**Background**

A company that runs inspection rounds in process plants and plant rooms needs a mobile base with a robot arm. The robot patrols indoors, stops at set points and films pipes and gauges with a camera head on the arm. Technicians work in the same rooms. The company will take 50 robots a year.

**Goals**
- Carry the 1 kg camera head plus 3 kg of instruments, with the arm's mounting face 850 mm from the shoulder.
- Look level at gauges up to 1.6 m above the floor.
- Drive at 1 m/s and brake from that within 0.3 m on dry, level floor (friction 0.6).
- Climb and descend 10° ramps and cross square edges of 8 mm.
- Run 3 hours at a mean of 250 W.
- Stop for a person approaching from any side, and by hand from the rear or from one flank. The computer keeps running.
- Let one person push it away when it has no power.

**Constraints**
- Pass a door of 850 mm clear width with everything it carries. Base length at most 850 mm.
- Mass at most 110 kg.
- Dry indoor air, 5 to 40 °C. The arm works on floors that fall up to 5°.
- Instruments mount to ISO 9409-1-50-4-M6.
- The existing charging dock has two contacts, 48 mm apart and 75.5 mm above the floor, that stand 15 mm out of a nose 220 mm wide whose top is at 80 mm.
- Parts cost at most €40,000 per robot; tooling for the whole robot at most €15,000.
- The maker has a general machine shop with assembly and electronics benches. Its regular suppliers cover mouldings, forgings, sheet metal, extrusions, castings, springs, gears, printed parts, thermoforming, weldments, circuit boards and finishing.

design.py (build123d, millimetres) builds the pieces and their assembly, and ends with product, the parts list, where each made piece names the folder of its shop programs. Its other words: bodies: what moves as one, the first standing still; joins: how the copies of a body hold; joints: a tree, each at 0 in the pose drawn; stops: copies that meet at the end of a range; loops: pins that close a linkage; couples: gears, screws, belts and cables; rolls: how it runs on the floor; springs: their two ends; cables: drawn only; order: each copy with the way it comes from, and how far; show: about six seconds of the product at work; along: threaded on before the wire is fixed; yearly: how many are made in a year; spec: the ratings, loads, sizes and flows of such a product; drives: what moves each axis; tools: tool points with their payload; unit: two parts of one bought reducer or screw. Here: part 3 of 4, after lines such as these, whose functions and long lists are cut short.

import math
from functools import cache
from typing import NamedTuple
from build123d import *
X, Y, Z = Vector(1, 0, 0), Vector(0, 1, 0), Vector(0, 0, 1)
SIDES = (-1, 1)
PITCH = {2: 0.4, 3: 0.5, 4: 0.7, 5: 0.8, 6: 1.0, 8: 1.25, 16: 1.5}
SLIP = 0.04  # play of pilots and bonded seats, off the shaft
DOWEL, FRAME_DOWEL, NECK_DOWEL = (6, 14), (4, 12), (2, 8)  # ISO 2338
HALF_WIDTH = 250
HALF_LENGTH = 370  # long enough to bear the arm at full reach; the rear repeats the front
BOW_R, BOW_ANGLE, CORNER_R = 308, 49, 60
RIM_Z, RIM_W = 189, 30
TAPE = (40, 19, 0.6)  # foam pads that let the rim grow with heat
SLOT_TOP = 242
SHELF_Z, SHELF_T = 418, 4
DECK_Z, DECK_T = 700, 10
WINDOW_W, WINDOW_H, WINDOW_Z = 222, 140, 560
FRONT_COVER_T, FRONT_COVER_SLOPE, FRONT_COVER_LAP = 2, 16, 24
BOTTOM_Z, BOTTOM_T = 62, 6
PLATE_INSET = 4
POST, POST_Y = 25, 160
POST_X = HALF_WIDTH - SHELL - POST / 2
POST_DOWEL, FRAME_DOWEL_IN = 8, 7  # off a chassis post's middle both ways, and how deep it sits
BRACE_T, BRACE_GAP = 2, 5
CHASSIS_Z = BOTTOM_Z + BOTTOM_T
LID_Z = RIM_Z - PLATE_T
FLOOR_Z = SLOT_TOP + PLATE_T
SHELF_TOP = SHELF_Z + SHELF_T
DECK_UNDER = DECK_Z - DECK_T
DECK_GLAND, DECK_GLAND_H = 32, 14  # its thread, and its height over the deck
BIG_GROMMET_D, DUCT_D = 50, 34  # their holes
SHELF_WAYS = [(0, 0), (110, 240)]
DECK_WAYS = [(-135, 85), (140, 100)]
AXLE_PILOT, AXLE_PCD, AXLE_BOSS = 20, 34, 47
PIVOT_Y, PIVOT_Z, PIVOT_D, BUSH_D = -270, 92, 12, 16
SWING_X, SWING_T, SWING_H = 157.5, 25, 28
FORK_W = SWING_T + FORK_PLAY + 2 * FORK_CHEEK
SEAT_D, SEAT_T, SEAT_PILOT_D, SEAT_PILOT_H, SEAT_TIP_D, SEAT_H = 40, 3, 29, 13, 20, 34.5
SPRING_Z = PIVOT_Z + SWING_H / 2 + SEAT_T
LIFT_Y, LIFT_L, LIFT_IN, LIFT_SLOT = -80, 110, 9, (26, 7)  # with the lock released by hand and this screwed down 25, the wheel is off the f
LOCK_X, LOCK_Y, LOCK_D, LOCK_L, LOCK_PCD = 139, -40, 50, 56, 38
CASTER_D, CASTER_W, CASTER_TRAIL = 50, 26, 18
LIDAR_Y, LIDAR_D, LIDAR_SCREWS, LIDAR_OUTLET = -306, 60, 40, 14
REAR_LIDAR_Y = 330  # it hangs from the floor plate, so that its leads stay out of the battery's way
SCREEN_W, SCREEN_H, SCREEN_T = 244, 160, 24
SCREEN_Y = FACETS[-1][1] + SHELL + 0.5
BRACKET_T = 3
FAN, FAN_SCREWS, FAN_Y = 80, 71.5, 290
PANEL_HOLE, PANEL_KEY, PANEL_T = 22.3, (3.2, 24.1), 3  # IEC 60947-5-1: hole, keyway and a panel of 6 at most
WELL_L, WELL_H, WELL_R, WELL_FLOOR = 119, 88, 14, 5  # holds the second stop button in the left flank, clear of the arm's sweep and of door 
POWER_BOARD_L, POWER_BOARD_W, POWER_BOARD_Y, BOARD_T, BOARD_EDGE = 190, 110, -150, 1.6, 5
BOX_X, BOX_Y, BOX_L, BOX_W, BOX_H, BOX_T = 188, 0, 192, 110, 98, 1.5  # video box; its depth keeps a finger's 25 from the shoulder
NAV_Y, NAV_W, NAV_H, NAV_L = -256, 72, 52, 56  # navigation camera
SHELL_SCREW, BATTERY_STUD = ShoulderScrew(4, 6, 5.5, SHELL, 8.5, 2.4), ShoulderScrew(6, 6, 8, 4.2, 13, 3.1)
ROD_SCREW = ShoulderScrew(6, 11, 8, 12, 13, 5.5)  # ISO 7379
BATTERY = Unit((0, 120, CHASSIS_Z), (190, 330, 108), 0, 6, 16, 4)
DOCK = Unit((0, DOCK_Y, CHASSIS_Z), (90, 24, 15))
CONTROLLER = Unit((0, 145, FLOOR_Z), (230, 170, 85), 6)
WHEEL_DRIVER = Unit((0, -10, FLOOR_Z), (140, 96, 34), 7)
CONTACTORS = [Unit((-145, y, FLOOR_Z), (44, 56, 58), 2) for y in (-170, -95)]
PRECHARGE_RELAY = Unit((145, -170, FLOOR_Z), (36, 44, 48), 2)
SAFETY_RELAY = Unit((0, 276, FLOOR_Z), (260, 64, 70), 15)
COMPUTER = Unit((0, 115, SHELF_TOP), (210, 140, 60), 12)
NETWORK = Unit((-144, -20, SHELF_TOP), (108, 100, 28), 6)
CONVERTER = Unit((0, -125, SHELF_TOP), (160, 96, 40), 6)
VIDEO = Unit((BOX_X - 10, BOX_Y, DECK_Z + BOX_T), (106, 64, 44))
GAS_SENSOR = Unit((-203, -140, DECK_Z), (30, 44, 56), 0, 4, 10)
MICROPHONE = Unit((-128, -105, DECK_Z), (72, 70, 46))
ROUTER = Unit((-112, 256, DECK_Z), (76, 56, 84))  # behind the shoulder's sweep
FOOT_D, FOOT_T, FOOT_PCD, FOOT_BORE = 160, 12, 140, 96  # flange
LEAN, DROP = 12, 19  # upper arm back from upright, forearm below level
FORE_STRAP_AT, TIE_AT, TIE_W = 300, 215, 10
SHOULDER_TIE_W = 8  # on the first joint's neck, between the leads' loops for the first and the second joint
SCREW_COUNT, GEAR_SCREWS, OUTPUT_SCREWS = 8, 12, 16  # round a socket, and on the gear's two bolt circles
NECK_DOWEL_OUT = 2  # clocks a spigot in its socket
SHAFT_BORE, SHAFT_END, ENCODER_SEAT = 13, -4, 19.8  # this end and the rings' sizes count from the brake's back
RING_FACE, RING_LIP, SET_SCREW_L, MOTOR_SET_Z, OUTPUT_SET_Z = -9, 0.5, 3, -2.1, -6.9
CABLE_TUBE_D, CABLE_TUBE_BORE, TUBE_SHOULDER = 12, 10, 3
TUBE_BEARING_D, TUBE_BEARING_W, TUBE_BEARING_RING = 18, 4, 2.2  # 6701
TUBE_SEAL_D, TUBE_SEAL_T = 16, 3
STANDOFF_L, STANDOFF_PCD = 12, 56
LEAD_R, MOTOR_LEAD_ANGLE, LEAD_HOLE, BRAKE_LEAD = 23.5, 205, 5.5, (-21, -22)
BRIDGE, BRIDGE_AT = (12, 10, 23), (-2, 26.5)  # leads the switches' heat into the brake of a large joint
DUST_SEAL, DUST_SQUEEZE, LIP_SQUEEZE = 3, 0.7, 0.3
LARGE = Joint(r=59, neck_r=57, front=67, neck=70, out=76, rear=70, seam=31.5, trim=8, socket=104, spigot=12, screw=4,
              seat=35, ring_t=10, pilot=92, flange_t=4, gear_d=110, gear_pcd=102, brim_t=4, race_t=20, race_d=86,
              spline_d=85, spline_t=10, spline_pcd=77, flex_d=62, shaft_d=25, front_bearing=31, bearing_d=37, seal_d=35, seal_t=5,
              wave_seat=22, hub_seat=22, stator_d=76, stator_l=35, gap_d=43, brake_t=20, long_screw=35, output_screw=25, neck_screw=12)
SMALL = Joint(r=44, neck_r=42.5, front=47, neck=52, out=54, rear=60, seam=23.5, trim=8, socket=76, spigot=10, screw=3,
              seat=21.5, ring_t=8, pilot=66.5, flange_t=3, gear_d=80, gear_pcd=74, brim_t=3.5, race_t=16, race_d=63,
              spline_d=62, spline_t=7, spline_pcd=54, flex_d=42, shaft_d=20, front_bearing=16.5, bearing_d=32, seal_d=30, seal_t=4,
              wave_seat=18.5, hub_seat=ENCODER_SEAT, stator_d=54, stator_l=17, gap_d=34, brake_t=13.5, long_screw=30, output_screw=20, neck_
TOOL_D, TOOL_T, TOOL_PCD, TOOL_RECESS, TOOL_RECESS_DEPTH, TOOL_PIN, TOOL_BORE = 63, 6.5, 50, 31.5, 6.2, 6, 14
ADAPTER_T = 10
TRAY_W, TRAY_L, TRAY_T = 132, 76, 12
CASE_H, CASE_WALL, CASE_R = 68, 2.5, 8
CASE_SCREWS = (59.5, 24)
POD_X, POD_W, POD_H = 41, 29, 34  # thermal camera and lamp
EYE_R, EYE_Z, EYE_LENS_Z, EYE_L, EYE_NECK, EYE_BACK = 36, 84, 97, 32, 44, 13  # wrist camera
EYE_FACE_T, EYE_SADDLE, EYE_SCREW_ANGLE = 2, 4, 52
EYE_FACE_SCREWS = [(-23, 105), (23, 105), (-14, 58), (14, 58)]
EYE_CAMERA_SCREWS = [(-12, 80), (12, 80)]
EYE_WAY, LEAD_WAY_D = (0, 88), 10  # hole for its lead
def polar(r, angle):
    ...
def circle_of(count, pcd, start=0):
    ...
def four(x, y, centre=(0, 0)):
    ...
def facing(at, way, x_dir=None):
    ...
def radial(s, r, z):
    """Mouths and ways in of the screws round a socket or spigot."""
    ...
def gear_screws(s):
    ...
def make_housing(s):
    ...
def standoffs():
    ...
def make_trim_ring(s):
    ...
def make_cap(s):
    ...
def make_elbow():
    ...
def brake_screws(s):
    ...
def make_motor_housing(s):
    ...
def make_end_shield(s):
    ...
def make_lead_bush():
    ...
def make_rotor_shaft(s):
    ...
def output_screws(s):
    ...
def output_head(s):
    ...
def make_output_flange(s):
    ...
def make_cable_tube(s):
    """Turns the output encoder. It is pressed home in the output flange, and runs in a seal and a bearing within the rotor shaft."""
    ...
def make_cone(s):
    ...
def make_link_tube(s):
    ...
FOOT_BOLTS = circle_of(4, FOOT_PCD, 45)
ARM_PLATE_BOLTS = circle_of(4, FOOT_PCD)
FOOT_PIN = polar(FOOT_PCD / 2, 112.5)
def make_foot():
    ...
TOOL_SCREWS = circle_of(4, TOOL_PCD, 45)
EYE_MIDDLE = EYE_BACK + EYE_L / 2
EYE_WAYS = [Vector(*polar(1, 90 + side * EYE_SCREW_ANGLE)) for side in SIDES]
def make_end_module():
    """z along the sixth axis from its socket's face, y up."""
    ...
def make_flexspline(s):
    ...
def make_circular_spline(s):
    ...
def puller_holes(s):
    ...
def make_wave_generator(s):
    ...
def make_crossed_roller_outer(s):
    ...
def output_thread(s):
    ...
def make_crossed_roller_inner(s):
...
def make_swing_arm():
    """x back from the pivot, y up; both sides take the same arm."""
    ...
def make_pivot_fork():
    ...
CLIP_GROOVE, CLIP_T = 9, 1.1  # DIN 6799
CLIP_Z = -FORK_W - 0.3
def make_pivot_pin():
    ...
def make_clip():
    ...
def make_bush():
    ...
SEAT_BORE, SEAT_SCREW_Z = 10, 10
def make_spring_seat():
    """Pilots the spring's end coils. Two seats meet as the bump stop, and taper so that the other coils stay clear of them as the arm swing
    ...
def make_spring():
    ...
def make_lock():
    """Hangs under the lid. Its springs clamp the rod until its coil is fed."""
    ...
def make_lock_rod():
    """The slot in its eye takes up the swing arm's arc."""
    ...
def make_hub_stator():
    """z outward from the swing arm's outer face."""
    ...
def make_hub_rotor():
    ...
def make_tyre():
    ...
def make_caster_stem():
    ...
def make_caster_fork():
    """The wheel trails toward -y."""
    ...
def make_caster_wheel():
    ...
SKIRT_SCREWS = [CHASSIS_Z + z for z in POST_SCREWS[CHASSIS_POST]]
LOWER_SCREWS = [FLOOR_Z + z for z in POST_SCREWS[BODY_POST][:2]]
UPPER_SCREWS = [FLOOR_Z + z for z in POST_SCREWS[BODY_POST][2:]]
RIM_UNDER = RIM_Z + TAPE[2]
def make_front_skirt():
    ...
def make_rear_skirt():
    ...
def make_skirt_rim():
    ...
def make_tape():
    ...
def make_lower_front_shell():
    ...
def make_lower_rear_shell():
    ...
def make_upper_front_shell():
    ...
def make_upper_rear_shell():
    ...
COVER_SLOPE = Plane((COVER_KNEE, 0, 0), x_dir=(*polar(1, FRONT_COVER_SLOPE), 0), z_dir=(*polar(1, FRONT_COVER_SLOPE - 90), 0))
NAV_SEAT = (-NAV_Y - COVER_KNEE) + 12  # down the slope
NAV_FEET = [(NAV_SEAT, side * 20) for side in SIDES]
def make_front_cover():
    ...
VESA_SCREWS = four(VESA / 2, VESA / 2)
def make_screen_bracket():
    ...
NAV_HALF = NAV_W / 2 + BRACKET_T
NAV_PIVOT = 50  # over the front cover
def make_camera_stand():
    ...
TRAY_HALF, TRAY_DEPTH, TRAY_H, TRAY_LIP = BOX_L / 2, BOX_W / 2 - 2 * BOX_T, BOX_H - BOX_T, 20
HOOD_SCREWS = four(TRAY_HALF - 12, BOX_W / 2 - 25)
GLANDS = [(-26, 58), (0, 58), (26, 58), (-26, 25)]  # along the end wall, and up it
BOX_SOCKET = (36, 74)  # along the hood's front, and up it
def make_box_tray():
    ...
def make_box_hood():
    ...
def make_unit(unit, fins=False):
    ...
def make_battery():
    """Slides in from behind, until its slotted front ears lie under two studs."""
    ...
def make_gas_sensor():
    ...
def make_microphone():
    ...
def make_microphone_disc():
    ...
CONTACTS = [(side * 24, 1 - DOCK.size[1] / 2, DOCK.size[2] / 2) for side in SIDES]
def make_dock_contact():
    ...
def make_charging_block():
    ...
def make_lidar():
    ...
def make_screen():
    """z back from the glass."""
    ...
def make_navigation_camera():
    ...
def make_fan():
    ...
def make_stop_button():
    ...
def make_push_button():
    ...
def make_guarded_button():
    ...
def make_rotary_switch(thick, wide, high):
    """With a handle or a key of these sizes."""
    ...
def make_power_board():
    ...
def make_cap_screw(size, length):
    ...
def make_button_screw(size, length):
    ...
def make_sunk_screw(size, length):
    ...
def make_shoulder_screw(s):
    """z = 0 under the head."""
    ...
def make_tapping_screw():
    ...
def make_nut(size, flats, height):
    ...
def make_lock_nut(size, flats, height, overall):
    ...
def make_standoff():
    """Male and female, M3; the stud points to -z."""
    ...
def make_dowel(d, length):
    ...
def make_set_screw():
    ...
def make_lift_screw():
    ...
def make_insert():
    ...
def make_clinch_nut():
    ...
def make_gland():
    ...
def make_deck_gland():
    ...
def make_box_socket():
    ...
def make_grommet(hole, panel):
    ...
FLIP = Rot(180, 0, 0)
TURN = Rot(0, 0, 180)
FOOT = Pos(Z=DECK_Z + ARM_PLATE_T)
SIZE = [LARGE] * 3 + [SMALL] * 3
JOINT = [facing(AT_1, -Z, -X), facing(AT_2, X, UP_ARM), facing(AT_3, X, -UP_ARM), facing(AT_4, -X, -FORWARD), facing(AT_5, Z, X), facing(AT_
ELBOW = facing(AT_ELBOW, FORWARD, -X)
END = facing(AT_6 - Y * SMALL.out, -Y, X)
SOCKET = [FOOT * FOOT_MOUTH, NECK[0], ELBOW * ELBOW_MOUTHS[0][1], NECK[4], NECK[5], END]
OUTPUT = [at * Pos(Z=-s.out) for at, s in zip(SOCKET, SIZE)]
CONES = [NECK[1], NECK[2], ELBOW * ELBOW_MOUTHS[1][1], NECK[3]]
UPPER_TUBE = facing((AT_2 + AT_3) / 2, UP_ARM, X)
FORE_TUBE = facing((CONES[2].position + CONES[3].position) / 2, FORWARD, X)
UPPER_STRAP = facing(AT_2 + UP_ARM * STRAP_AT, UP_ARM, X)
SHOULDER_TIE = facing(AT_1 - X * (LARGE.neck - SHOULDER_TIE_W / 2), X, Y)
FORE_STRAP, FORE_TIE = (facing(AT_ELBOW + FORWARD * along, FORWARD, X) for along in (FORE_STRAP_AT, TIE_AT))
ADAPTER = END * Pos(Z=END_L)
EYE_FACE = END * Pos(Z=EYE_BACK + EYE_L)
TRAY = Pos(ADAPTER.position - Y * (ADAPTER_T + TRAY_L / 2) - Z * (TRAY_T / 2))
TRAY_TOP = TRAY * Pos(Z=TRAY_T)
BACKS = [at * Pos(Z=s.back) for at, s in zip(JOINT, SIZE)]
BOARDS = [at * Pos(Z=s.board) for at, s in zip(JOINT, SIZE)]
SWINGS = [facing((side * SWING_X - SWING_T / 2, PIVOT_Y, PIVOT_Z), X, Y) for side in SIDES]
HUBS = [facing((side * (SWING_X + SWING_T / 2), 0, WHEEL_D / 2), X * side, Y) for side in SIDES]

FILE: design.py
PINS = [facing((side * (SWING_X - FORK_W / 2), PIVOT_Y, PIVOT_Z), -X * side, -Z) for side in SIDES]
SEATS = [*[Pos(x, y, SPRING_Z - SEAT_T) for x, y in SPRINGS], *[Pos(x, y, LID_Z) * FLIP for x, y in SPRINGS]]
LOCKS = [Pos(x, y, LID_Z) * Rot(0, 0, 180 * (x < 0)) for x, y in RODS]
LIDARS = [Pos(0, LIDAR_Y, RIM_Z), Pos(0, REAR_LIDAR_Y, SLOT_TOP) * FLIP]
SWIVELS = [Pos(x, y) * Rot(0, 0, 180 * (y > 0)) for x, y in CASTERS]
CASTER_WHEELS = [at * facing((0, -CASTER_TRAIL, CASTER_D / 2), X) for at in SWIVELS]
FRONT_COVER = facing((0, 0, DECK_UNDER), X, -Y)
CAMERA_STAND = facing((FRONT_COVER * COVER_SLOPE.location * Pos(NAV_SEAT, 0)).position, -Vector(0, *polar(1, FRONT_COVER_SLOPE)), X)
NAV_CAMERA = Pos((CAMERA_STAND * Pos(0, NAV_PIVOT)).position)
SCREEN = facing((0, SCREEN_Y, WINDOW_Z), Y, X)
SCREEN_BRACKET = facing((0, SCREEN_BACK, SHELF_TOP), X, Y)
BOX_TRAY = facing((BOX_X, BOX_Y, DECK_Z), -Y, X)
BOX_HOOD = facing((BOX_X, BOX_Y, DECK_Z), X, Y)
BOX_GLANDS = [facing((BOX_X + TRAY_HALF, BOX_Y + y, DECK_Z + z), X) for y, z in GLANDS]
BOX_FRONT = facing((BOX_X + BOX_SOCKET[0], BOX_Y - BOX_W / 2, DECK_Z + BOX_SOCKET[1]), -Y, X)
POWER_BOARD = Pos(0, POWER_BOARD_Y, FLOOR_Z + STANDOFF_L)
SIDE_BRACES = [facing((side * (POST_X - POST / 2), 0, FLOOR_Z + z), -X * side, -Y * side) for z in SIDE_BRACE_Z for side in SIDES]
CROSS_BRACES = [facing((0, side * (POST_Y + POST / 2), FLOOR_Z + CROSS_BRACE_Z), Y * side, -X * side) for side in SIDES]
PANEL = [Pos(*at, DECK_Z + PANEL_T) for at in SWITCHES]
STOP_WELL = facing((POST / 2 - POST_X, WELL_Y, WELL_Z), -X, -Y)
SIDE_STOP = STOP_WELL * Pos(Z=WELL_FLOOR)
BRIDGES = [at * facing((*BRIDGE_AT, -BRIDGE[1] / 2), X, Y) for at in BACKS[:3]]
TAPE_IN = (RIM_W + PLATE_INSET) / 2
TAPES = [half * at for half in (Location(), TURN) for at in (
    *[Pos(0, BOW_R - HALF_LENGTH, RIM_Z) * Rot(0, 0, angle) * Pos(Y=TAPE_IN - BOW_R) for angle in (-40, 0, 40)],
    *[Pos(side * (HALF_WIDTH - TAPE_IN), -TAPE[0], RIM_Z) * Rot(0, 0, 90) for side in SIDES])]


# ---- Screws: z points from the shank to the head
# Every screw in a metal thread takes medium thread lock; those of the ABS shells come with a nylon patch, as liquid lock cracks ABS.

def down(points, z, frame=Location()):
    return [frame * Pos(x, y, z) for x, y in points]


def up(points, z, frame=Location()):
    return [frame * Pos(x, y, z) * FLIP for x, y in points]


def round_socket(s, mouth):
    return [mouth * facing(at + way * 0.2, -way) for at, way in radial(s, s.neck_r, s.spigot / 2)]


def on_ears(*units):
    return [at for unit in units for at in down(ears(unit), unit.at[2] + unit.ear_t)]


def of_size(s, frames):
    return [at for at, size in zip(frames, SIZE) if size is s]


def rotor_bearings(s):
    return [at * Pos(Z=z) for at in of_size(s, JOINT) for z in (s.front_bearing, s.rear_bearing)]


def shell_screws(y, heights):
    return [facing((side * HALF_WIDTH, y, z), X * side) for side in SIDES for z in heights]


SCREWS = {
    **{f"{name} gear screw": [p for at in of_size(s, JOINT) for p in down(gear_screws(s), s.spline - 1, at)] for name, s in (("Large", LARGE), ("Small", SMALL))},
    **{f"{name} brake screw": [p for at in of_size(s, JOINT) for p in up(brake_screws(s), s.back, at)] for name, s in (("Large", LARGE), ("Small", SMALL))},
    **{f"{name} output screw": [p for at in of_size(s, OUTPUT) for p in down(output_screws(s), output_head(s), at)] for name, s in (("Large", LARGE), ("Small", SMALL))},
    "Large neck screw": [p for at in SOCKET[:3] + CONES[:2] for p in round_socket(LARGE, at)],
    "Small neck screw": [p for at in SOCKET[3:] + CONES[2:] for p in round_socket(SMALL, at)],
    "Joint standoff": [p for at, s in zip(JOINT, SIZE) for z in (s.back, s.board - BOARD_T) for p in up(standoffs(), z, at)],
    "Cap screw": [p for at, s in zip(JOINT, SIZE) for p in up(standoffs(), s.post - 3, at)],
    "Encoder set screw": [at * facing((-d / 2 - SET_SCREW_L, 0, z), -X) for at in BACKS for d, z in ((ENCODER_SEAT - SLIP, MOTOR_SET_Z), (CABLE_TUBE_D, OUTPUT_SET_Z))],
    "Foot bolt": down(FOOT_BOLTS, FOOT_T, FOOT),
    "Arm plate bolt": up(ARM_PLATE_BOLTS, DECK_UNDER),
    "Tool screw": down(TOOL_SCREWS, ADAPTER_T, ADAPTER),
    "Tray screw": up(TRAY_SCREWS, 0.2, ADAPTER),
    "Head screw": up(CAMERA_SCREWS, 0, TRAY) + down(POD_SCREWS, 0, TRAY_TOP),
    "Case screw": up(four(*CASE_SCREWS), 0, TRAY),
    "Saddle screw": [END * facing(way * (SMALL.neck_r + EYE_SADDLE) + Z * EYE_MIDDLE, way) for way in EYE_WAYS],
    "Face screw": down(EYE_FACE_SCREWS, EYE_FACE_T, EYE_FACE),
    "Eye camera screw": down(EYE_CAMERA_SCREWS, EYE_FACE_T, EYE_FACE),
    "Frame screw": up(POSTS, BOTTOM_Z) + up(SPACERS, LID_Z) + down(POSTS, RIM_Z) + up(POSTS, SLOT_TOP) + down(SPACERS, FLOOR_Z),
    "Deck screw": down(POSTS, DECK_Z - 0.2),
    "Brace screw": [p for braces, holes in ((SIDE_BRACES, SIDE_BRACE_HOLES), (CROSS_BRACES, CROSS_BRACE_HOLES)) for at in braces for p in down(holes, BRACE_T, at)],
    "Pillar screw": up(PILLARS, SLOT_TOP) + down(PILLARS, SHELF_TOP),
    "Fork screw": up(FORK_FEET, BOTTOM_Z),
    "Seat screw": [at * Pos(Z=SEAT_SCREW_Z) for at in SEATS],
    "Lift screw": [Pos(side * SWING_X, LIFT_Y, PIVOT_Z + SWING_H / 2 - LIFT_IN + LIFT_L) * Rot(0, 0, 90) for side in SIDES],  # held by a nylon patch
    "Rod screw": [facing((side * (SWING_X - SWING_T / 2 - ROD_SCREW.grip), LOCK_Y, PIVOT_Z), -X * side) for side in SIDES],
    "Lock screw": down(LOCK_FEET, RIM_Z),
    "Axle screw": [p for at in HUBS for p in up(circle_of(4, AXLE_PCD, 45), -SWING_T, at)],
    "Battery stud": down(ears(BATTERY)[::2], CHASSIS_Z + BATTERY_STUD.grip),
    "Battery screw": on_ears(BATTERY)[1::2],
    "Panel screw": down(PANEL_SCREWS, DECK_Z + PANEL_T),
    "Unit screw": on_ears(DOCK, *FLOOR_UNITS, *SHELF_UNITS),
    "Deck unit screw": on_ears(GAS_SENSOR, MICROPHONE, ROUTER, VIDEO) + down(BOX_FEET, DECK_Z + BOX_T) + up(COVER_SCREWS, DECK_UNDER - FRONT_COVER_T),
    "Well screw": up(WELL_INSERTS, -BRACE_T, STOP_WELL),
    "Lidar screw": up(LIDAR_FEET, LID_Z) + down(REAR_LIDAR_FEET, FLOOR_Z),
    "Bracket screw": [*down(VESA_SCREWS, SCREEN_T + BRACKET_T, SCREEN), *down(SCREEN_FEET, SHELF_TOP + BRACKET_T), *down([(BOX_X + x, BOX_Y + y) for x, y in HOOD_SCREWS], DECK_Z + BOX_H),
                      *[CAMERA_STAND * facing((side * NAV_HALF, NAV_PIVOT, 0), X * side) for side in SIDES]],
    "Stand screw": [CAMERA_STAND * facing((x, BRACKET_T, 0), Y) for _, x in NAV_FEET],
    "Fan screw": down(FAN_FEET, SHELF_TOP + 25),
    "Board standoff": down(POWER_FEET, -STANDOFF_L, POWER_BOARD),
    "Board screw": down(POWER_FEET, BOARD_T, POWER_BOARD),
    "Shell screw": [p for heights in (SKIRT_SCREWS, LOWER_SCREWS, UPPER_SCREWS) for y in (-POST_Y, POST_Y) for p in shell_screws(y, heights)],
}

if __name__ == "__main__":
    assembly = Compound(children=[
        Pos(Z=BOTTOM_Z) * make_bottom_plate(),  # Bottom plate-1
        Pos(Z=LID_Z) * make_chassis_lid(),  # Chassis lid-1
        Pos(Z=SLOT_TOP) * make_floor_plate(),  # Floor plate-1
        Pos(Z=SHELF_Z) * make_shelf(),  # Shelf-1
        Pos(Z=DECK_UNDER) * make_deck(),  # Deck-1
        Pos(Z=DECK_Z) * make_arm_plate(),  # Arm plate-1
        *[Pos(x, y, CHASSIS_Z) * Rot(0, 0, 180 * (x < 0)) * make_post(CHASSIS_POST) for x, y in POSTS],  # Chassis post
        *[Pos(x, y, FLOOR_Z) * Rot(0, 0, 180 * (x < 0)) * make_post(BODY_POST) for x, y in POSTS],  # Body post
        *[at * make_side_brace() for at in SIDE_BRACES],  # Side brace
        *[at * make_cross_brace() for at in CROSS_BRACES],  # Cross brace
        *[Pos(x, y, CHASSIS_Z + FRAME_DOWEL_IN - FRAME_DOWEL[1]) * make_dowel(*FRAME_DOWEL) for x, y in POST_PINS + FORK_PINS],  # Frame dowel
        *[Pos(x, y, RIM_Z) * make_spacer(*SPACER) for x, y in SPACERS],  # Slot spacer
        *[Pos(x, y, FLOOR_Z) * make_spacer(*PILLAR) for x, y in PILLARS],  # Shelf pillar
        *[at * make_swing_arm() for at in SWINGS],  # Swing arm
        *[at * make_bush() for at in SWINGS],  # Pivot bush
        *[Pos(side * SWING_X, PIVOT_Y, CHASSIS_Z) * Rot(0, 0, 180 * (side > 0)) * make_pivot_fork() for side in SIDES],  # Pivot fork
        *[at * make_pivot_pin() for at in PINS],  # Pivot pin

        *[at * Pos(Z=CLIP_Z - CLIP_T - 0.05) * make_clip() for at in PINS],  # Pivot clip
        *[at * make_spring_seat() for at in SEATS],  # Spring seat
        *[Pos(x, y, SPRING_Z) * make_spring() for x, y in SPRINGS],  # Suspension spring
        *[at * make_lock() for at in LOCKS],  # Suspension lock
        *[Pos(x, y, PIVOT_Z) * make_lock_rod() for x, y in RODS],  # Lock rod
        *[at * make_hub_stator() for at in HUBS],  # Hub motor stator
        *[at * make_hub_rotor() for at in HUBS],  # Hub motor rotor
        *[at * make_tyre() for at in HUBS],  # Tyre
        *[at * make_caster_stem() for at in SWIVELS],  # Caster stem
        *[at * make_caster_fork() for at in SWIVELS],  # Caster fork
        *[at * make_caster_wheel() for at in CASTER_WHEELS],  # Caster wheel
        *[Pos(x, y, CHASSIS_Z) * make_lock_nut(10, 16, 8.4, 11.4) for x, y in CASTERS],  # Caster nut
        make_front_skirt(),  # Front skirt-1
        TURN * make_rear_skirt(),  # Rear skirt-1
        *[at * make_tape() for at in TAPES],  # Rim tape
        *[Pos(Z=RIM_UNDER) * at * make_skirt_rim() for at in (Location(), TURN)],  # Skirt rim
        make_lower_front_shell(),  # Lower front shell-1
        TURN * make_lower_rear_shell(),  # Lower rear shell-1
        make_upper_front_shell(),  # Upper front shell-1
        TURN * make_upper_rear_shell(),  # Upper rear shell-1
        FRONT_COVER * make_front_cover(),  # Front cover-1
        SCREEN * make_screen(),  # Screen-1
        SCREEN_BRACKET * make_screen_bracket(),  # Screen bracket-1
        *[at * make_lidar() for at in LIDARS],  # Lidar
        Pos(BATTERY.at) * make_battery(),  # Battery-1
        Pos(DOCK.at) * make_charging_block(),  # Charging block-1
        *[Pos(DOCK.at) * Pos(at) * make_dock_contact() for at in CONTACTS],  # Charging contact
        Pos(CONTROLLER.at) * make_unit(CONTROLLER, True),  # Arm controller-1
        Pos(WHEEL_DRIVER.at) * make_unit(WHEEL_DRIVER, True),  # Wheel driver-1
        *[Pos(unit.at) * make_unit(unit) for unit in CONTACTORS],  # Contactor
        Pos(PRECHARGE_RELAY.at) * make_unit(PRECHARGE_RELAY),  # Precharge relay-1
        Pos(SAFETY_RELAY.at) * make_unit(SAFETY_RELAY),  # Safety relay-1
        POWER_BOARD * make_power_board(),  # Power board-1
        Pos(COMPUTER.at) * make_unit(COMPUTER, True),  # Computer-1
        Pos(NETWORK.at) * make_unit(NETWORK),  # Network hub-1
        Pos(CONVERTER.at) * make_unit(CONVERTER, True),  # Converter-1
        Pos(0, FAN_Y, SHELF_TOP) * make_fan(),  # Fan-1
        Pos(Z=DECK_Z) * make_switch_panel(),  # Switch panel-1
        STOP_WELL * make_stop_well(),  # Stop well-1
        *[at * make_insert() for at in up(WELL_INSERTS, 0, STOP_WELL)],  # Well insert
        *[at * make_stop_button() for at in (PANEL[0], SIDE_STOP)],  # Emergency stop button
        PANEL[1] * make_rotary_switch(8, 26, 16),  # Main switch-1
        PANEL[2] * make_rotary_switch(3, 20, 22),  # Wheel release switch-1
        PANEL[3] * make_guarded_button(),  # Arm release button-1
        PANEL[4] * make_rotary_switch(5, 22, 12),  # Joint selector-1
        PANEL[5] * make_push_button(),  # Reset button-1
        *[at * Pos(Z=-5) * make_nut(22, 27, 5) for at in (*down(SWITCHES, DECK_Z), STOP_WELL)],  # Panel nut
        BOX_TRAY * make_box_tray(),  # Video box tray-1
        BOX_HOOD * make_box_hood(),  # Video box hood-1
        *[Pos(BOX_X + x, BOX_Y + y, DECK_Z + TRAY_H - BOX_T) * FLIP * make_clinch_nut() for x, y in HOOD_SCREWS],  # Clinch nut
        *[at * make_gland() for at in BOX_GLANDS],  # Cable gland
        *[at * Pos(Z=-BOX_T - 4) * make_nut(12, 15, 4) for at in (*BOX_GLANDS, BOX_FRONT)],  # Gland nut
        BOX_FRONT * make_box_socket(),  # Monitor socket-1
        Pos(VIDEO.at) * make_unit(VIDEO, True),  # Video encoder-1
        Pos(GAS_SENSOR.at) * make_gas_sensor(),  # Gas sensor-1
        Pos(MICROPHONE.at) * make_microphone(),  # Sound sensor-1
        Pos(MICROPHONE.at) * Pos(Z=MICROPHONE.size[2] + 8) * make_microphone_disc(),  # Microphone array-1
        Pos(ROUTER.at) * make_unit(ROUTER),  # Radio router-1
        CAMERA_STAND * make_camera_stand(),  # Camera stand-1
        NAV_CAMERA * make_navigation_camera(),  # Navigation camera-1
        *[at * Pos(Z=-BRACKET_T - FRONT_COVER_T) * FLIP * make_lock_nut(4, 7, 3.2, 5) for at in SCREWS["Stand screw"]],  # Stand nut
        *[Pos(x, y) * make_duct() for x, y in CHASSIS_WAYS],  # Cable duct
        *[Pos(x, y, SHELF_Z) * make_grommet(BIG_GROMMET_D, SHELF_T) for x, y in SHELF_WAYS],  # Shelf grommet
        *[Pos(x, y, DECK_Z) * make_deck_gland() for x, y in DECK_WAYS],  # Deck gland
        *[Pos(x, y, DECK_UNDER - 6) * make_nut(DECK_GLAND, 41, 6) for x, y in DECK_WAYS],  # Deck gland nut
        FOOT * make_foot(),  # Arm foot-1
        FOOT * Pos(*FOOT_PIN, -8) * make_dowel(*DOWEL),  # Dowel-1
        *[at * make_housing(LARGE) for at in JOINT[:3]],  # Large housing
        *[at * make_trim_ring(LARGE) for at in JOINT[:3]],  # Large trim ring
        *[at * make_cap(LARGE) for at in JOINT[:3]],  # Large cap
        *[at * make_motor_housing(LARGE) for at in JOINT[:3]],  # Large motor housing
        *[at * make_end_shield(LARGE) for at in JOINT[:3]],  # Large end shield
        *[at * make_stator(LARGE) for at in JOINT[:3]],  # Large motor stator
        *[at * make_rotor(LARGE) for at in JOINT[:3]],  # Large motor rotor
        *[at * make_rotor_shaft(LARGE) for at in JOINT[:3]],  # Large rotor shaft
        *[at * make_bearing_inner(LARGE.shaft_d) for at in rotor_bearings(LARGE)],  # Large bearing inner ring
        *[at * make_bearing_outer(LARGE.shaft_d, LARGE.bearing_d) for at in rotor_bearings(LARGE)],  # Large bearing outer ring
        *[at * make_wave_spring(LARGE) for at in JOINT[:3]],  # Large wave washer
        *[at * make_shaft_seal(LARGE) for at in JOINT[:3]],  # Large shaft seal
        *[at * make_brake(LARGE) for at in JOINT[:3]],  # Large brake
        *[at * make_brake_disc(LARGE) for at in JOINT[:3]],  # Large brake disc
        *[at * make_flexspline(LARGE) for at in JOINT[:3]],  # Large flexspline
        *[at * make_wave_generator(LARGE) for at in JOINT[:3]],  # Large wave generator
        *[at * make_crossed_roller_outer(LARGE) for at in JOINT[:3]],  # Large output bearing outer ring
        *[at * make_crossed_roller_inner(LARGE) for at in OUTPUT[:3]],  # Large output bearing inner ring
        *[at * make_circular_spline(LARGE) for at in OUTPUT[:3]],  # Large circular spline
        *[at * make_output_flange(LARGE) for at in OUTPUT[:3]],  # Large output flange
        *[at * make_dust_seal(LARGE) for at in OUTPUT[:3]],  # Large dust seal
        *[at * make_cable_tube(LARGE) for at in OUTPUT[:3]],  # Large cable tube
        *[at * make_housing(SMALL) for at in JOINT[3:]],  # Small housing
        *[at * make_trim_ring(SMALL) for at in JOINT[3:]],  # Small trim ring
        *[at * make_cap(SMALL) for at in JOINT[3:]],  # Small cap
        *[at * make_motor_housing(SMALL) for at in JOINT[3:]],  # Small motor housing
        *[at * make_end_shield(SMALL) for at in JOINT[3:]],  # Small end shield
        *[at * make_stator(SMALL) for at in JOINT[3:]],  # Small motor stator
        *[at * make_rotor(SMALL) for at in JOINT[3:]],  # Small motor rotor
        *[at * make_rotor_shaft(SMALL) for at in JOINT[3:]],  # Small rotor shaft
        *[at * make_bearing_inner(SMALL.shaft_d) for at in rotor_bearings(SMALL)],  # Small bearing inner ring
        *[at * make_bearing_outer(SMALL.shaft_d, SMALL.bearing_d) for at in rotor_bearings(SMALL)],  # Small bearing outer ring
        *[at * make_wave_spring(SMALL) for at in JOINT[3:]],  # Small wave washer
        *[at * make_shaft_seal(SMALL) for at in JOINT[3:]],  # Small shaft seal
        *[at * make_brake(SMALL) for at in JOINT[3:]],  # Small brake
        *[at * make_brake_disc(SMALL) for at in JOINT[3:]],  # Small brake disc
        *[at * make_flexspline(SMALL) for at in JOINT[3:]],  # Small flexspline
        *[at * make_wave_generator(SMALL) for at in JOINT[3:]],  # Small wave generator
        *[at * make_crossed_roller_outer(SMALL) for at in JOINT[3:]],  # Small output bearing outer ring
        *[at * make_crossed_roller_inner(SMALL) for at in OUTPUT[3:]],  # Small output bearing inner ring
        *[at * make_circular_spline(SMALL) for at in OUTPUT[3:]],  # Small circular spline
        *[at * make_output_flange(SMALL) for at in OUTPUT[3:]],  # Small output flange
        *[at * make_dust_seal(SMALL) for at in OUTPUT[3:]],  # Small dust seal
        *[at * make_cable_tube(SMALL) for at in OUTPUT[3:]],  # Small cable tube
        *[at * Pos(*polar(LEAD_R, MOTOR_LEAD_ANGLE), s.shield) * make_lead_bush() for at, s in zip(JOINT, SIZE)],  # Lead bush
        *[at * make_bearing_inner(CABLE_TUBE_D, TUBE_BEARING_W, TUBE_BEARING_RING) for at in BACKS],  # Tube bearing inner ring
        *[at * make_bearing_outer(CABLE_TUBE_D, TUBE_BEARING_D, TUBE_BEARING_W, TUBE_BEARING_RING) for at in BACKS],  # Tube bearing outer ring
        *[at * Pos(Z=s.web - 1 - TUBE_SEAL_T) * make_tube_seal() for at, s in zip(JOINT, SIZE)],  # Tube seal
        *[at * end * make_harness_bush() for at, s in zip(JOINT, SIZE) for end in (Pos(Z=s.board - BOARD_T) * FLIP, Pos(Z=s.tip))],  # Harness bush
        *[at * Pos(s.dowel_r, 0, -NECK_DOWEL_OUT) * make_dowel(*NECK_DOWEL) for at, s in zip(SOCKET + CONES, [*SIZE, LARGE, LARGE, SMALL, SMALL])],  # Neck dowel
        *[at * make_motor_encoder() for at in BACKS],  # Motor encoder ring
        *[at * make_output_encoder() for at in BACKS],  # Output encoder ring
        *[at * make_read_head() for at in BOARDS],  # Encoder read head
        *[at * make_heat_bridge() for at in BRIDGES],  # Heat bridge
        *[at * make_thermal_pad() for at in BRIDGES],  # Thermal pad
        *[at * FLIP * make_joint_board() for at in BOARDS],  # Joint board
        *[at * make_cone(LARGE) for at in CONES[:2]],  # Upper arm cone
        UPPER_TUBE * make_link_tube(LARGE),  # Upper arm tube-1
        ELBOW * make_elbow(),  # Elbow-1
        *[at * make_cone(SMALL) for at in CONES[2:]],  # Forearm cone
        FORE_TUBE * make_link_tube(SMALL),  # Forearm tube-1
        SHOULDER_TIE * make_strap(*SHOULDER_BAND, SHOULDER_TIE_W),  # Shoulder tie-1
        UPPER_STRAP * make_strap(*UPPER_BAND),  # Upper arm strap-1
        FORE_STRAP * make_strap(*FORE_BAND),  # Forearm strap-1
        FORE_TIE * make_strap(*TIE_BAND, TIE_W),  # Forearm tie-1
        END * make_end_module(),  # Tool flange-1
        END * make_light_ring(),  # Light ring-1
        END * make_eye_housing(),  # Wrist camera housing-1
        END * Pos(*EYE_WAY, EYE_BACK) * make_grommet(LEAD_WAY_D, CASE_WALL),  # Wrist grommet-1
        EYE_FACE * make_eye_face(),  # Wrist camera face-1
        EYE_FACE * make_eye_camera(),  # Wrist camera-1
        ADAPTER * Pos(0, TOOL_PCD / 2, -6) * make_dowel(*DOWEL),  # Dowel-2
        ADAPTER * make_head_adapter(),  # Head adapter-1
        TRAY * make_head_tray(),  # Head tray-1
        TRAY * Pos(CONDUIT_WAY) * make_conduit_fitting(),  # Conduit fitting-1
        TRAY * Pos(VIDEO_WAY) * make_grommet(LEAD_WAY_D, TRAY_T),  # Tray grommet-1
        TRAY_TOP * make_head_case(),  # Head case-1
        TRAY_TOP * make_head_camera(),  # Inspection camera-1
        TRAY * Pos(X=-POD_X) * make_pod(20),  # Thermal camera-1
        TRAY * Pos(X=POD_X) * make_pod(25),  # Lamp-1
        *[at * make_insert() for at in up(four(*CASE_SCREWS), 0, TRAY_TOP)],  # Case insert
        *[at * make_cap_screw(4, LARGE.long_screw) for at in SCREWS["Large gear screw"]],  # Large gear screw
        *[at * make_cap_screw(4, LARGE.long_screw) for at in SCREWS["Large brake screw"]],  # Large brake screw
        *[at * make_cap_screw(4, LARGE.output_screw) for at in SCREWS["Large output screw"]],  # Large output screw
        *[at * make_sunk_screw(4, LARGE.neck_screw) for at in SCREWS["Large neck screw"]],  # Large neck screw
        *[at * make_cap_screw(3, SMALL.long_screw) for at in SCREWS["Small gear screw"]],  # Small gear screw
        *[at * make_cap_screw(3, SMALL.long_screw) for at in SCREWS["Small brake screw"]],  # Small brake screw
        *[at * make_cap_screw(3, SMALL.output_screw) for at in SCREWS["Small output screw"]],  # Small output screw
        *[at * make_sunk_screw(3, SMALL.neck_screw) for at in SCREWS["Small neck screw"]],  # Small neck screw
        *[at * make_standoff() for at in SCREWS["Joint standoff"]],  # Joint standoff
        *[at * make_button_screw(3, 8) for at in SCREWS["Cap screw"]],  # Cap screw
        *[at * make_set_screw() for at in SCREWS["Encoder set screw"]],  # Encoder set screw
        *[at * make_cap_screw(8, 25) for at in SCREWS["Foot bolt"]],  # Foot bolt
        *[at * make_cap_screw(8, 25) for at in SCREWS["Arm plate bolt"]],  # Arm plate bolt
        *[at * make_cap_screw(6, 16) for at in SCREWS["Tool screw"]],  # Tool screw
        *[at * make_sunk_screw(5, 20) for at in SCREWS["Tray screw"]],  # Tray screw
        *[at * make_button_screw(4, 16) for at in SCREWS["Head screw"]],  # Head screw
        *[at * make_button_screw(3, 16) for at in SCREWS["Case screw"]],  # Case screw
        *[at * make_button_screw(4, 10) for at in SCREWS["Saddle screw"]],  # Saddle screw
        *[at * make_tapping_screw() for at in SCREWS["Face screw"]],  # Face screw
        *[at * make_button_screw(3, 8) for at in SCREWS["Eye camera screw"]],  # Eye camera screw
        *[at * make_button_screw(8, 20) for at in SCREWS["Frame screw"]],  # Frame screw
        *[at * make_sunk_screw(8, 25) for at in SCREWS["Deck screw"]],  # Deck screw
        *[at * make_button_screw(4, 8) for at in SCREWS["Brace screw"]],  # Brace screw
        *[at * make_button_screw(5, 12) for at in SCREWS["Pillar screw"]],  # Pillar screw
        *[at * make_cap_screw(5, 16) for at in SCREWS["Fork screw"]],  # Fork screw
        *[at * make_cap_screw(5, 16) for at in SCREWS["Seat screw"]],  # Seat screw
        *[at * make_lift_screw() for at in SCREWS["Lift screw"]],  # Lift screw
        *[at * make_shoulder_screw(ROD_SCREW) for at in SCREWS["Rod screw"]],  # Rod screw
        *[at * make_button_screw(4, 10) for at in SCREWS["Lock screw"]],  # Lock screw
        *[at * make_button_screw(3, 8) for at in SCREWS["Well screw"]],  # Well screw
        *[at * make_cap_screw(5, 35) for at in SCREWS["Axle screw"]],  # Axle screw
        *[at * make_shoulder_screw(BATTERY_STUD) for at in SCREWS["Battery stud"]],  # Battery stud
        *[at * make_cap_screw(6, 10) for at in SCREWS["Battery screw"]],  # Battery screw
        *[at * make_button_screw(4, 10) for at in SCREWS["Panel screw"]],  # Panel screw
        *[at * make_button_screw(4, 8) for at in SCREWS["Unit screw"]],  # Unit screw
        *[at * make_button_screw(4, 10) for at in SCREWS["Deck unit screw"]],  # Deck unit screw
        *[at * make_button_screw(4, 10) for at in SCREWS["Lidar screw"]],  # Lidar screw
        *[at * make_button_screw(4, 8) for at in SCREWS["Bracket screw"]],  # Bracket screw
        *[at * make_button_screw(4, 12) for at in SCREWS["Stand screw"]],  # Stand screw
        *[at * make_cap_screw(4, 30) for at in SCREWS["Fan screw"]],  # Fan screw
        *[at * make_standoff() for at in SCREWS["Board standoff"]],  # Board standoff
        *[at * make_button_screw(3, 8) for at in SCREWS["Board screw"]],  # Board screw
        *[at * make_shoulder_screw(SHELL_SCREW) for at in SCREWS["Shell screw"]],  # Shell screw
    ])


# ======================================================================== Pieces

WHITE, BLACK, DARK, SILVER = "white plastic", "black paint", "#454b50 paint", "#b4bcc2 paint"
BAR, SHEET, CAST = "aluminium 6061-T6", "aluminium 5052-H32", "aluminium A356"
NAMES = {LARGE: "Large", SMALL: "Small"}


def made(material, finish, *names):
    return {name: {"folder": name.lower().replace(" ", "_"), "material": material, "finish": finish} for name in names}


def bought(name, finish, grams, material="steel", threads=()):
    return {"bought": name, "finish": finish, "grams": grams, "material": material, **({"threads": list(threads)} if threads else {})}


def thread(d, start, end, male=False, pitch=None):
    return {"male": male, "d": d, "pitch": pitch or PITCH[d], "from": list(start), "to": list(end)}


def threads(points, d, z0, z1):
    return [thread(d, (x, y, z0), (x, y, z1)) for x, y in points]


def shoulder_screw(s, grams):
    return bought(f"shoulder screw M{s.size} x {s.thread}, shoulder {s.shoulder} x {s.grip}", "zinc steel", grams, threads=[thread(s.size, (0, 0, -s.grip), (0, 0, -s.grip - s.thread), True)])


def joint_pieces(s, size, motor, brake, bearing, grams):
    name = NAMES[s]
    gear = f"strain wave reducer size {size}, 100:1, hat type, with crossed roller bearing"
    return {
        **made(CAST, DARK, f"{name} housing"), **made("PA12", DARK, f"{name} cap"), **made("PA12", "#d0d6da paint", f"{name} trim ring"),
        **made(BAR, "aluminium", f"{name} motor housing", f"{name} end shield", f"{name} output flange"),
        **made("alloy steel 42CrMo4", "steel", f"{name} rotor shaft"), **made("stainless steel 304", "stainless steel", f"{name} cable tube"),
        f"{name} motor stator": bought(motor, "copper", grams[0]),
        f"{name} motor rotor": bought(motor, "blackened steel", grams[1]),
        f"{name} bearing inner ring": {"bought": bearing},
        f"{name} bearing outer ring": {"bought": bearing},
        f"{name} wave washer": bought(f"wave spring washer for a {s.bearing_d} mm bearing seat, 60 N", "steel", 2, "spring steel"),
        f"{name} shaft seal": bought(f"rotary shaft seal {s.shaft_d} x {s.seal_d} x {s.seal_t} NBR", "black rubber", 3, "rubber NBR"),
        f"{name} dust seal": bought(f"face lip seal {2 * (s.neck_r - DUST_SEAL):g} NBR", "black rubber", 3, "rubber NBR"),
        f"{name} brake": bought(brake, "zinc steel", grams[2], threads=threads(standoffs(), 3, s.back, s.back + 7)),
        f"{name} brake disc": bought(brake, "blackened steel", grams[3]),
        f"{name} flexspline": bought(gear, "steel", grams[4]),
        f"{name} wave generator": bought(gear, "steel", grams[5], threads=threads(puller_holes(s), s.screw, s.web - 1, s.spline + 1)),
        f"{name} circular spline": bought(gear, "blackened steel", grams[6]),
        f"{name} output bearing outer ring": bought(gear, "steel", grams[7]),
        f"{name} output bearing inner ring": bought(gear, "steel", grams[8], threads=threads(output_screws(s), s.screw, s.spline, s.spline - output_thread(s))),
        f"{name} gear screw": {"bought": f"ISO4762 M{s.screw}x{s.long_screw}"},
        f"{name} brake screw": {"bought": f"ISO4762 M{s.screw}x{s.long_screw}"},
        f"{name} output screw": {"bought": f"ISO4762 M{s.screw}x{s.output_screw}"},
        f"{name} neck screw": {"bought": f"ISO10642 M{s.screw}x{s.neck_screw}", "finish": "blackened steel"},
    }


HUB_MOTOR = "6.5 inch BLDC hub motor 48 V 200 W, 8 N m, with encoder and parking brake 10 N m"
CASTER = "low swivel caster 50 mm, 50 kg, M10 stem"
LOCK = "spring-applied rod brake 48 V 8 W, 500 N, with its 10 mm rod, hand release and monitoring contact"
CHARGER = "charging contact plate 60 V 20 A"
SOUND = "sound level sensor with microphone array 12 V 1 W"
TUBE_BEARING = "sealed ball bearing 6701, 12 x 18 x 4"
STANDOFF = bought("hex standoff M3 x 12, male-female", "brass", 2, "brass", [thread(3, (0, 0, 0), (0, 0, -6), True), thread(3, (0, 0, STANDOFF_L), (0, 0, STANDOFF_L - 7))])
PANEL_THREAD = [thread(22, (0, 0, 0), (0, 0, -20), True, 1)]
POD_THREADS = threads([(0, y) for _, y in POD_SCREWS[:2]], 4, 0, -7)
CATALOGUE = {
    "ISO4762 M8x25": ["Foot bolt", "Arm plate bolt"], "ISO4762 M6x16": ["Tool screw"], "ISO4762 M6x10": ["Battery screw"], "ISO4762 M5x16": ["Fork screw", "Seat screw"],
    "ISO4762 M5x35": ["Axle screw"], "ISO4762 M4x30": ["Fan screw"], "ISO10642 M5x20": ["Tray screw"], "ISO7380 M8x20": ["Frame screw"], "ISO7380 M5x12": ["Pillar screw"],
    "ISO7380 M4x16": ["Head screw"], "ISO7380 M4x10": ["Saddle screw", "Lidar screw", "Lock screw"], "ISO7380 M4x8": ["Unit screw", "Brace screw"], "ISO7380 M3x16": ["Case screw"],
    "ISO7380 M3x8": ["Eye camera screw", "Board screw", "Well screw"], "TAPPING 2.9x9.5": ["Face screw"], "ISO2338 6x14": ["Dowel"], "INSERT M3x4": ["Case insert", "Well insert"],
    "CLINCH M4": ["Clinch nut"], "ISO10511 M4": ["Stand nut"], "ISO7040 M10": ["Caster nut"], "DIN6799 9": ["Pivot clip"],
    "ISO2338 4x12": ["Frame dowel"], "ISO2338 2x8": ["Neck dowel"], "ISO4026 M2x3": ["Encoder set screw"], "ISO4017 M6x110": ["Lift screw"],
}
BLACK_SCREWS = {"Cap screw": "ISO7380 M3x8", "Deck screw": "ISO10642 M8x25", "Deck unit screw": "ISO7380 M4x10", "Panel screw": "ISO7380 M4x10",
                "Stand screw": "ISO7380 M4x12", "Bracket screw": "ISO7380 M4x8"}

PIECES = {
    **made("mild steel S235", BLACK, "Bottom plate"),
    **made(SHEET, BLACK, "Chassis lid", "Floor plate", "Front cover", "Camera stand", "Video box hood", "Switch panel"),
    **made("steel DC01", BLACK, "Video box tray"),
    **made(SHEET, "white paint", "Shelf"),
    **made(SHEET, "aluminium", "Screen bracket", "Wrist camera face", "Side brace", "Cross brace"),
    **made(BAR, BLACK, "Deck", "Arm plate", "Slot spacer", "Head adapter"),
    **made(BAR, "aluminium", "Chassis post", "Body post", "Shelf pillar", "Swing arm", "Pivot fork", "Spring seat", "Heat bridge", "Tool flange", "Head tray"),
    **made(BAR, "#666f76 paint", "Upper arm cone", "Upper arm tube"),
    **made(BAR, "#8a9298 paint", "Arm foot"),
    **made(BAR, SILVER, "Forearm cone", "Forearm tube"),
    **made(CAST, SILVER, "Elbow"),
    **made("stainless steel 303", "stainless steel", "Pivot pin"),
    **made("spring steel", "steel", "Suspension spring"),
    **made("ABS", WHITE, "Front skirt", "Rear skirt", "Skirt rim", "Lower front shell", "Lower rear shell", "Upper front shell", "Upper rear shell"),
    **made("PA12", "#33383c paint", "Head case"),
    **made("PA12", SILVER, "Wrist camera housing"),
    **made("PA12", BLACK, "Cable duct"),
    **made("PA12", "yellow paint", "Stop well"),
    **made("FR4", "green", "Joint board", "Power board"),
    **joint_pieces(LARGE, 25, "frameless BLDC motor 76 x 35, 48 V 500 W, 1.9 N m", "spring-applied brake 48 V 2.5 N m", "BEARING 6805", (560, 130, 330, 25, 130, 110, 160, 410, 280)),
    **joint_pieces(SMALL, 17, "frameless BLDC motor 54 x 17, 48 V 180 W, 0.5 N m", "spring-applied brake 48 V 0.8 N m", "BEARING 6804", (150, 45, 150, 15, 55, 40, 75, 210, 140)),
    "Lead bush": bought("insulating bush 5.5 x 4.9 x 11", "white plastic", 0.1, "PA6"),
    "Thermal pad": bought("thermal gap pad 23 x 12 x 2.5, 6 W/m K", "grey rubber", 2, "silicone"),
    "Rim tape": bought("acrylic foam tape 19 x 0.6, 40 long", "grey foam", 0.3, "foam"),
    "Shell screw": shoulder_screw(SHELL_SCREW, 2), "Battery stud": shoulder_screw(BATTERY_STUD, 6), "Rod screw": shoulder_screw(ROD_SCREW, 12),
    "Conduit fitting": bought("fitting for 24 mm corrugated conduit, M16 x 1.5", "black plastic", 8, "PA6", [thread(CONDUIT_THREAD, (0, 0, 0), (0, 0, FITTING_THREAD_L), True)]),
    "Motor encoder ring": bought("magnetic encoder ring 38 on a hub, 16 bit", "#6b5b4b plastic", 14, threads=[thread(2, (-13, 0, MOTOR_SET_Z), (-ENCODER_SEAT / 2, 0, MOTOR_SET_Z))]),
    "Output encoder ring": bought("absolute magnetic encoder ring 27 on a hub, 19 bit", "#6b5b4b plastic", 8,
                                  threads=[thread(2, (-13.5, 0, OUTPUT_SET_Z), (-CABLE_TUBE_D / 2, 0, OUTPUT_SET_Z))]),
    "Tube bearing inner ring": bought(TUBE_BEARING, "steel", 1), "Tube bearing outer ring": bought(TUBE_BEARING, "steel", 2),
    "Tube seal": bought("rotary shaft seal 12 x 16 x 3 NBR", "black rubber", 0.5, "rubber NBR"),
    "Harness bush": bought("split strain-relief bush for a 10 mm hole", "black rubber", 0.3, "rubber"),
    "Encoder read head": bought("two-track magnetic encoder read head 3.3 V", "black plastic", 1, "PBT-GF30"),
    "Joint standoff": STANDOFF, "Board standoff": STANDOFF,
    "Upper arm strap": bought("hook-and-loop conduit strap 46 wide, for 80 tube", "black fabric", 15, "fabric"),
    "Forearm strap": bought("hook-and-loop conduit strap 46 wide, for 70 tube", "black fabric", 14, "fabric"),
    "Forearm tie": bought("hook-and-loop cable tie 10 wide, for 70 tube", "black fabric", 3, "fabric"),
    "Shoulder tie": bought("hook-and-loop cable tie 8 wide, for 114 tube", "black fabric", 4, "fabric"),
    "Light ring": bought("LED status ring 48 V 1 W, CAN", "#2fae6a plastic", 10, "PC"),
    "Wrist camera": bought("5 MP camera module 5 V 1.5 W", "black plastic", 35, "aluminium", threads(EYE_CAMERA_SCREWS, 3, 0, -7)),
    "Inspection camera": bought("4K 60 frames/s zoom camera 12 V 5 W", "#25282b paint", 260, "aluminium", threads(CAMERA_SCREWS, 4, 0, 7)),
    "Thermal camera": bought("thermal camera 5 V 1 W", "#2c2f30 paint", 70, "aluminium", POD_THREADS),
    "Lamp": bought("LED spot lamp 5 V 3 W, switched over USB", "#2c2f30 paint", 60, "aluminium", POD_THREADS),
    "Hub motor stator": bought(HUB_MOTOR, "steel", 1500, threads=threads(circle_of(4, AXLE_PCD, 45), 5, 0, 11)),
    "Hub motor rotor": bought(HUB_MOTOR, BLACK, 1100, "aluminium"),
    "Tyre": bought(HUB_MOTOR, "black rubber", 400, "rubber"),
    "Suspension lock": bought(LOCK, "zinc steel", 560, threads=threads(LOCK_SCREWS, 4, 0, -8)),
    "Lock rod": bought(LOCK, "chrome", 90),
    "Pivot bush": bought("sintered bronze bush 12 x 16 x 25", "bronze", 16, "sintered bronze"),
    "Caster stem": bought(CASTER, "blackened steel", 55, threads=[thread(10, (0, 0, BOTTOM_Z), (0, 0, BOTTOM_Z + 20), True, 1.5)]),
    "Caster fork": bought(CASTER, "blackened steel", 70),
    "Caster wheel": bought(CASTER, "black plastic", 55, "PA6"),
    "Battery": bought("LiFePO4 battery 51.2 V 20 Ah with 40 A fuse, BMS protection, thermistor and CAN", "#2d4f86 paint", 10500),
    "Charging block": bought(CHARGER, "black plastic", 60, "PA6"),
    "Charging contact": bought(CHARGER, "nickel", 9, "copper"),
    "Lidar": bought("2D lidar 270 degrees, 25 m, with field outputs, 24 V 4 W", "black plastic", 170, "PC", threads([(x, y - LIDAR_Y) for x, y in LIDAR_FEET], 4, 0, 8)),
    "Screen": bought("10.1 inch touch monitor 12 V 6 W, VESA 75", "#a9c8f0 plastic", 750, "glass", threads(VESA_SCREWS, 4, SCREEN_T, SCREEN_T - 8)),
    "Arm controller": bought("arm motion controller 48 V with brake chopper, two-channel stop input and safety-rated position limits", "#5a6066 paint", 3000, "aluminium"),
    "Wheel driver": bought("two-channel servo driver 48 V 15 A with safe torque off, brake outputs and CAN", BLACK, 450, "aluminium"),
    "Contactor": bought("DC contactor 80 V 50 A with mirror contact, coil 24 V", "black plastic", 220, "PBT-GF30"),
    "Precharge relay": bought("relay with force-guided contacts 80 V 2 A DC, coil 24 V", "black plastic", 60, "PBT-GF30"),
    "Safety relay": bought("programmable two-channel safety relay 24 V with delayed outputs", "yellow plastic", 500, "PC"),
    "Computer": bought("fanless navigation computer 24 V 45 W with inertial sensor", "#5a6066 paint", 1700, "aluminium"),
    "Network hub": bought("Ethernet hub 24 V 3 W with PoE", "#2d4f86 paint", 250),
    "Converter": bought("DC/DC converter 36 to 72 V in, 24 V 6 A and 12 V 5 A out", "aluminium", 650, "aluminium"),
    "Fan": bought("fan 80 x 25, 12 V 2 W", "black plastic", 80, "PBT-GF30"),
    "Video encoder": bought("4K video encoder 12 V 10 W", "#5a6066 paint", 400, "aluminium"),
    "Radio router": bought("5G and Wi-Fi router 12 V 6 W, with PoE input", "black plastic", 300, "ABS"),
    "Gas sensor": bought("gas and humidity sensor 12 V 0.5 W", "#4a5866 plastic", 70, "ABS"),
    "Sound sensor": bought(SOUND, "black plastic", 160, "ABS"),
    "Microphone array": bought(SOUND, "#aab4bb paint", 60, "aluminium"),

    "Navigation camera": bought("wide-angle depth camera 5 V 2 W, USB 3", "black plastic", 150, "aluminium", [thread(4, (side * NAV_W / 2, 0, 0), (side * (NAV_W / 2 - 8), 0, 0)) for side in SIDES]),
    "Emergency stop button": bought("emergency stop switch 22 mm, two NC contacts", "red plastic", 50, "PC", PANEL_THREAD),
    "Main switch": bought("rotary main switch 22 mm, 60 V 40 A", "black plastic", 60, "PC", PANEL_THREAD),
    "Reset button": bought("push button 22 mm, one NO contact, 24 V", "blue plastic", 30, "PC", PANEL_THREAD),
    "Arm release button": bought("push button 22 mm with guard collar, two NO contacts, 24 V", "yellow plastic", 40, "PC", PANEL_THREAD),
    "Joint selector": bought("rotary selector switch 22 mm, off and six positions, 24 V", "black plastic", 45, "PC", PANEL_THREAD),
    "Wheel release switch": bought("key switch 22 mm, spring return, two NO contacts, 24 V", "black plastic", 60, "PC", PANEL_THREAD),
    "Panel nut": bought("panel nut M22 x 1", "black plastic", 3, "PA6", [thread(22, (0, 0, 0), (0, 0, 5), pitch=1)]),
    "Cable gland": {"bought": "GLAND M12", "finish": "black plastic"},
    "Monitor socket": bought("M12 panel socket, 8 pins, with 0.2 m lead", "nickel", 18, "brass", [thread(12, (0, 0, 0), (0, 0, -10), True, 1.5)]),
    "Gland nut": bought("gland lock nut M12 x 1.5", "black plastic", 1, "PA6", [thread(12, (0, 0, 0), (0, 0, 4), pitch=1.5)]),
    "Shelf grommet": bought("rubber grommet 50, panel 4", "black rubber", 3, "rubber"),
    "Wrist grommet": bought("rubber grommet 10, panel 2.5", "black rubber", 0.5, "rubber"),
    "Tray grommet": bought("rubber grommet 10, panel 12", "black rubber", 1, "rubber"),
    "Deck gland": bought("split cable gland M32 x 1.5 with a strain-relief insert for five leads", "black plastic", 22, "PA6", [thread(DECK_GLAND, (0, 0, 0), (0, 0, -DECK_T - 9), True, 1.5)]),
    "Deck gland nut": bought("gland lock nut M32 x 1.5", "black plastic", 5, "PA6", [thread(DECK_GLAND, (0, 0, 0), (0, 0, 6), pitch=1.5)]),
    **{name: {"bought": standard} for standard, names in CATALOGUE.items() for name in names},
    **{name: {"bought": standard, "finish": "blackened steel"} for name, standard in BLACK_SCREWS.items()},
}


# ======================================================================== Bodies, joints and joins

def copies(name, count, first=0):
    return [f"{name}-{first + k + 1}" for k in range(count)]


def part(j, name, count=1):
    """The copies of a piece in joint j, of its own size or common to all."""
    if name[0].isupper():
        return copies(name, count, j * count)
    return copies(f"{NAMES[SIZE[j]]} {name}", count, j % 3 * count)


def parts(j, *names):
    return [copy for name in names for copy in part(j, *((name,) if isinstance(name, str) else name))]


def neck_screws(s, k):
    """Sockets 0 to 2 hold the joints' outputs, 3 and 4 the cones."""
    return copies(f"{NAMES[s]} neck screw", SCREW_COUNT, k * SCREW_COUNT)


def cooling(j):
    return ("Heat bridge", "Thermal pad") if SIZE[j] is LARGE else ()


def case_of(j):
    return parts(j, "housing", "trim ring", "cap", "motor housing", "end shield", "motor stator", ("bearing outer ring", 2), "wave washer", "shaft seal", "brake", "flexspline",
                 "output bearing outer ring", ("gear screw", GEAR_SCREWS), ("brake screw", 3), "Lead bush", "Encoder read head", "Joint board", ("Joint standoff", 6), ("Cap screw", 3),
                 *cooling(j)) + part(j, "Harness bush", 2)[:1]


def output_of(j):
    return [*parts(j, "output bearing inner ring", "circular spline", "output flange", "dust seal", "cable tube", "Tube bearing inner ring", ("output screw", OUTPUT_SCREWS),
                   "Output encoder ring", "Neck dowel"), part(j, "Encoder set screw", 2)[1], part(j, "Harness bush", 2)[1], *neck_screws(SIZE[j], j % 3)]


def rotor_of(j):
    return parts(j, "motor rotor", "rotor shaft", ("bearing inner ring", 2), "Tube bearing outer ring", "Tube seal", "brake disc", "wave generator",
                 "Motor encoder ring") + part(j, "Encoder set screw", 2)[:1]


def way(frame, direction=Z):
    """A frame's direction in the product."""
    return [round(v, 6) for v in (Location((0, 0, 0), frame.orientation) * Pos(direction)).position]


def point(frame, *at):
    return (frame * Pos(*at)).position


LINK = ["base", "shoulder", "upper arm", "forearm", "wrist 1", "wrist 2", "head"]
AXES = ["J1", "J2", "J3", "J4", "J5", "J6"]
CARRIER = ["shoulder", "upper arm", "upper arm", "forearm", "wrist 1", "wrist 2"]  # the link that holds each joint's housing
DRIVEN = ["base", "shoulder", "forearm", "wrist 1", "wrist 2", "head"]  # and the one on its output
ELBOW_BEND = 90 + LEAN + DROP
# The arm's own ranges. The controller keeps it off the body and off itself, and J1 within 120 degrees of the front while the outside leads are plugged in.
# The arm leaves its folded pose only while both suspension locks report shut and the computer's inertial sensor reads 5 degrees at most; folded, the robot stands on 10.
# It drives with the arm folded: 1 m/s ahead, 0.3 m/s in reverse, and 0.25 m/s on ramps of over 2 degrees, which it takes straight up and down.
# Up to 5 degrees it may also turn on the spot, with its wheels at 0.25 m/s at most.
# A safety-rated limit lets the tool flange go further than 500 mm from J1's axis only within 30 degrees of the front.
# The joints' top speeds are for a folded arm: the controller holds the tool point to 1.4 m/s, and speeds up and stops no harder than the casters and tyres bear.
RANGES = [(-270, 270), (LEAN - 180, LEAN + 180), (-155 - ELBOW_BEND, 155 - ELBOW_BEND), (-180 - DROP, 180 - DROP), (-180, 180), (-270, 270)]
HANDS = ["left", "right"]
HEAD = ["Tool flange-1", "Light ring-1", "Wrist camera housing-1", "Wrist camera face-1", "Wrist camera-1", "Dowel-2", "Head adapter-1", "Head tray-1", "Head case-1",
        "Inspection camera-1", "Thermal camera-1", "Lamp-1", "Conduit fitting-1", "Tray grommet-1", "Wrist grommet-1", *copies("Case insert", 4),
        *[c for name in ("Tool screw", "Tray screw", "Head screw", "Case screw", "Saddle screw", "Face screw", "Eye camera screw") for c in copies(name, len(SCREWS[name]))]]

BODIES = {
    "base": ["Bottom plate-1", *output_of(0)],
    "shoulder": [*case_of(0), *output_of(1), "Shoulder tie-1"],
    "upper arm": [*case_of(1), *case_of(2), *copies("Upper arm cone", 2), "Upper arm tube-1", "Upper arm strap-1", *copies("Neck dowel", 2, 6), *neck_screws(LARGE, 3), *neck_screws(LARGE, 4)],
    "forearm": [*output_of(2), "Elbow-1", *copies("Forearm cone", 2), "Forearm tube-1", "Forearm strap-1", "Forearm tie-1", *copies("Neck dowel", 2, 8), *neck_screws(SMALL, 3), *neck_screws(SMALL, 4), *case_of(3)],
    "wrist 1": output_of(3) + case_of(4),
    "wrist 2": output_of(4) + case_of(5),
    "head": output_of(5) + HEAD,
    **{f"{AXES[j]} rotor": rotor_of(j) for j in range(6)},
    **{f"{hand} swing arm": [f"Swing arm-{k}", f"Pivot bush-{k}", f"Spring seat-{k}", f"Seat screw-{k}", f"Lift screw-{k}", f"Rod screw-{k}", f"Hub motor stator-{k}",
                             *copies("Axle screw", 4, 4 * k - 4)] for k, hand in enumerate(HANDS, 1)},
    **{f"{hand} lock rod": [f"Lock rod-{k}"] for k, hand in enumerate(HANDS, 1)},
    **{f"{hand} wheel": [f"Hub motor rotor-{k}", f"Tyre-{k}"] for k, hand in enumerate(HANDS, 1)},
    **{f"caster fork {k}": [f"Caster fork-{k}"] for k in range(1, 5)},
    **{f"caster wheel {k}": [f"Caster wheel-{k}"] for k in range(1, 5)},
}


def hinge(name, on, moves, at, axis, **more):
    return {"name": name, "type": "hinge", "on": on, "moves": moves, "at": list(at), "axis": list(axis), **more}
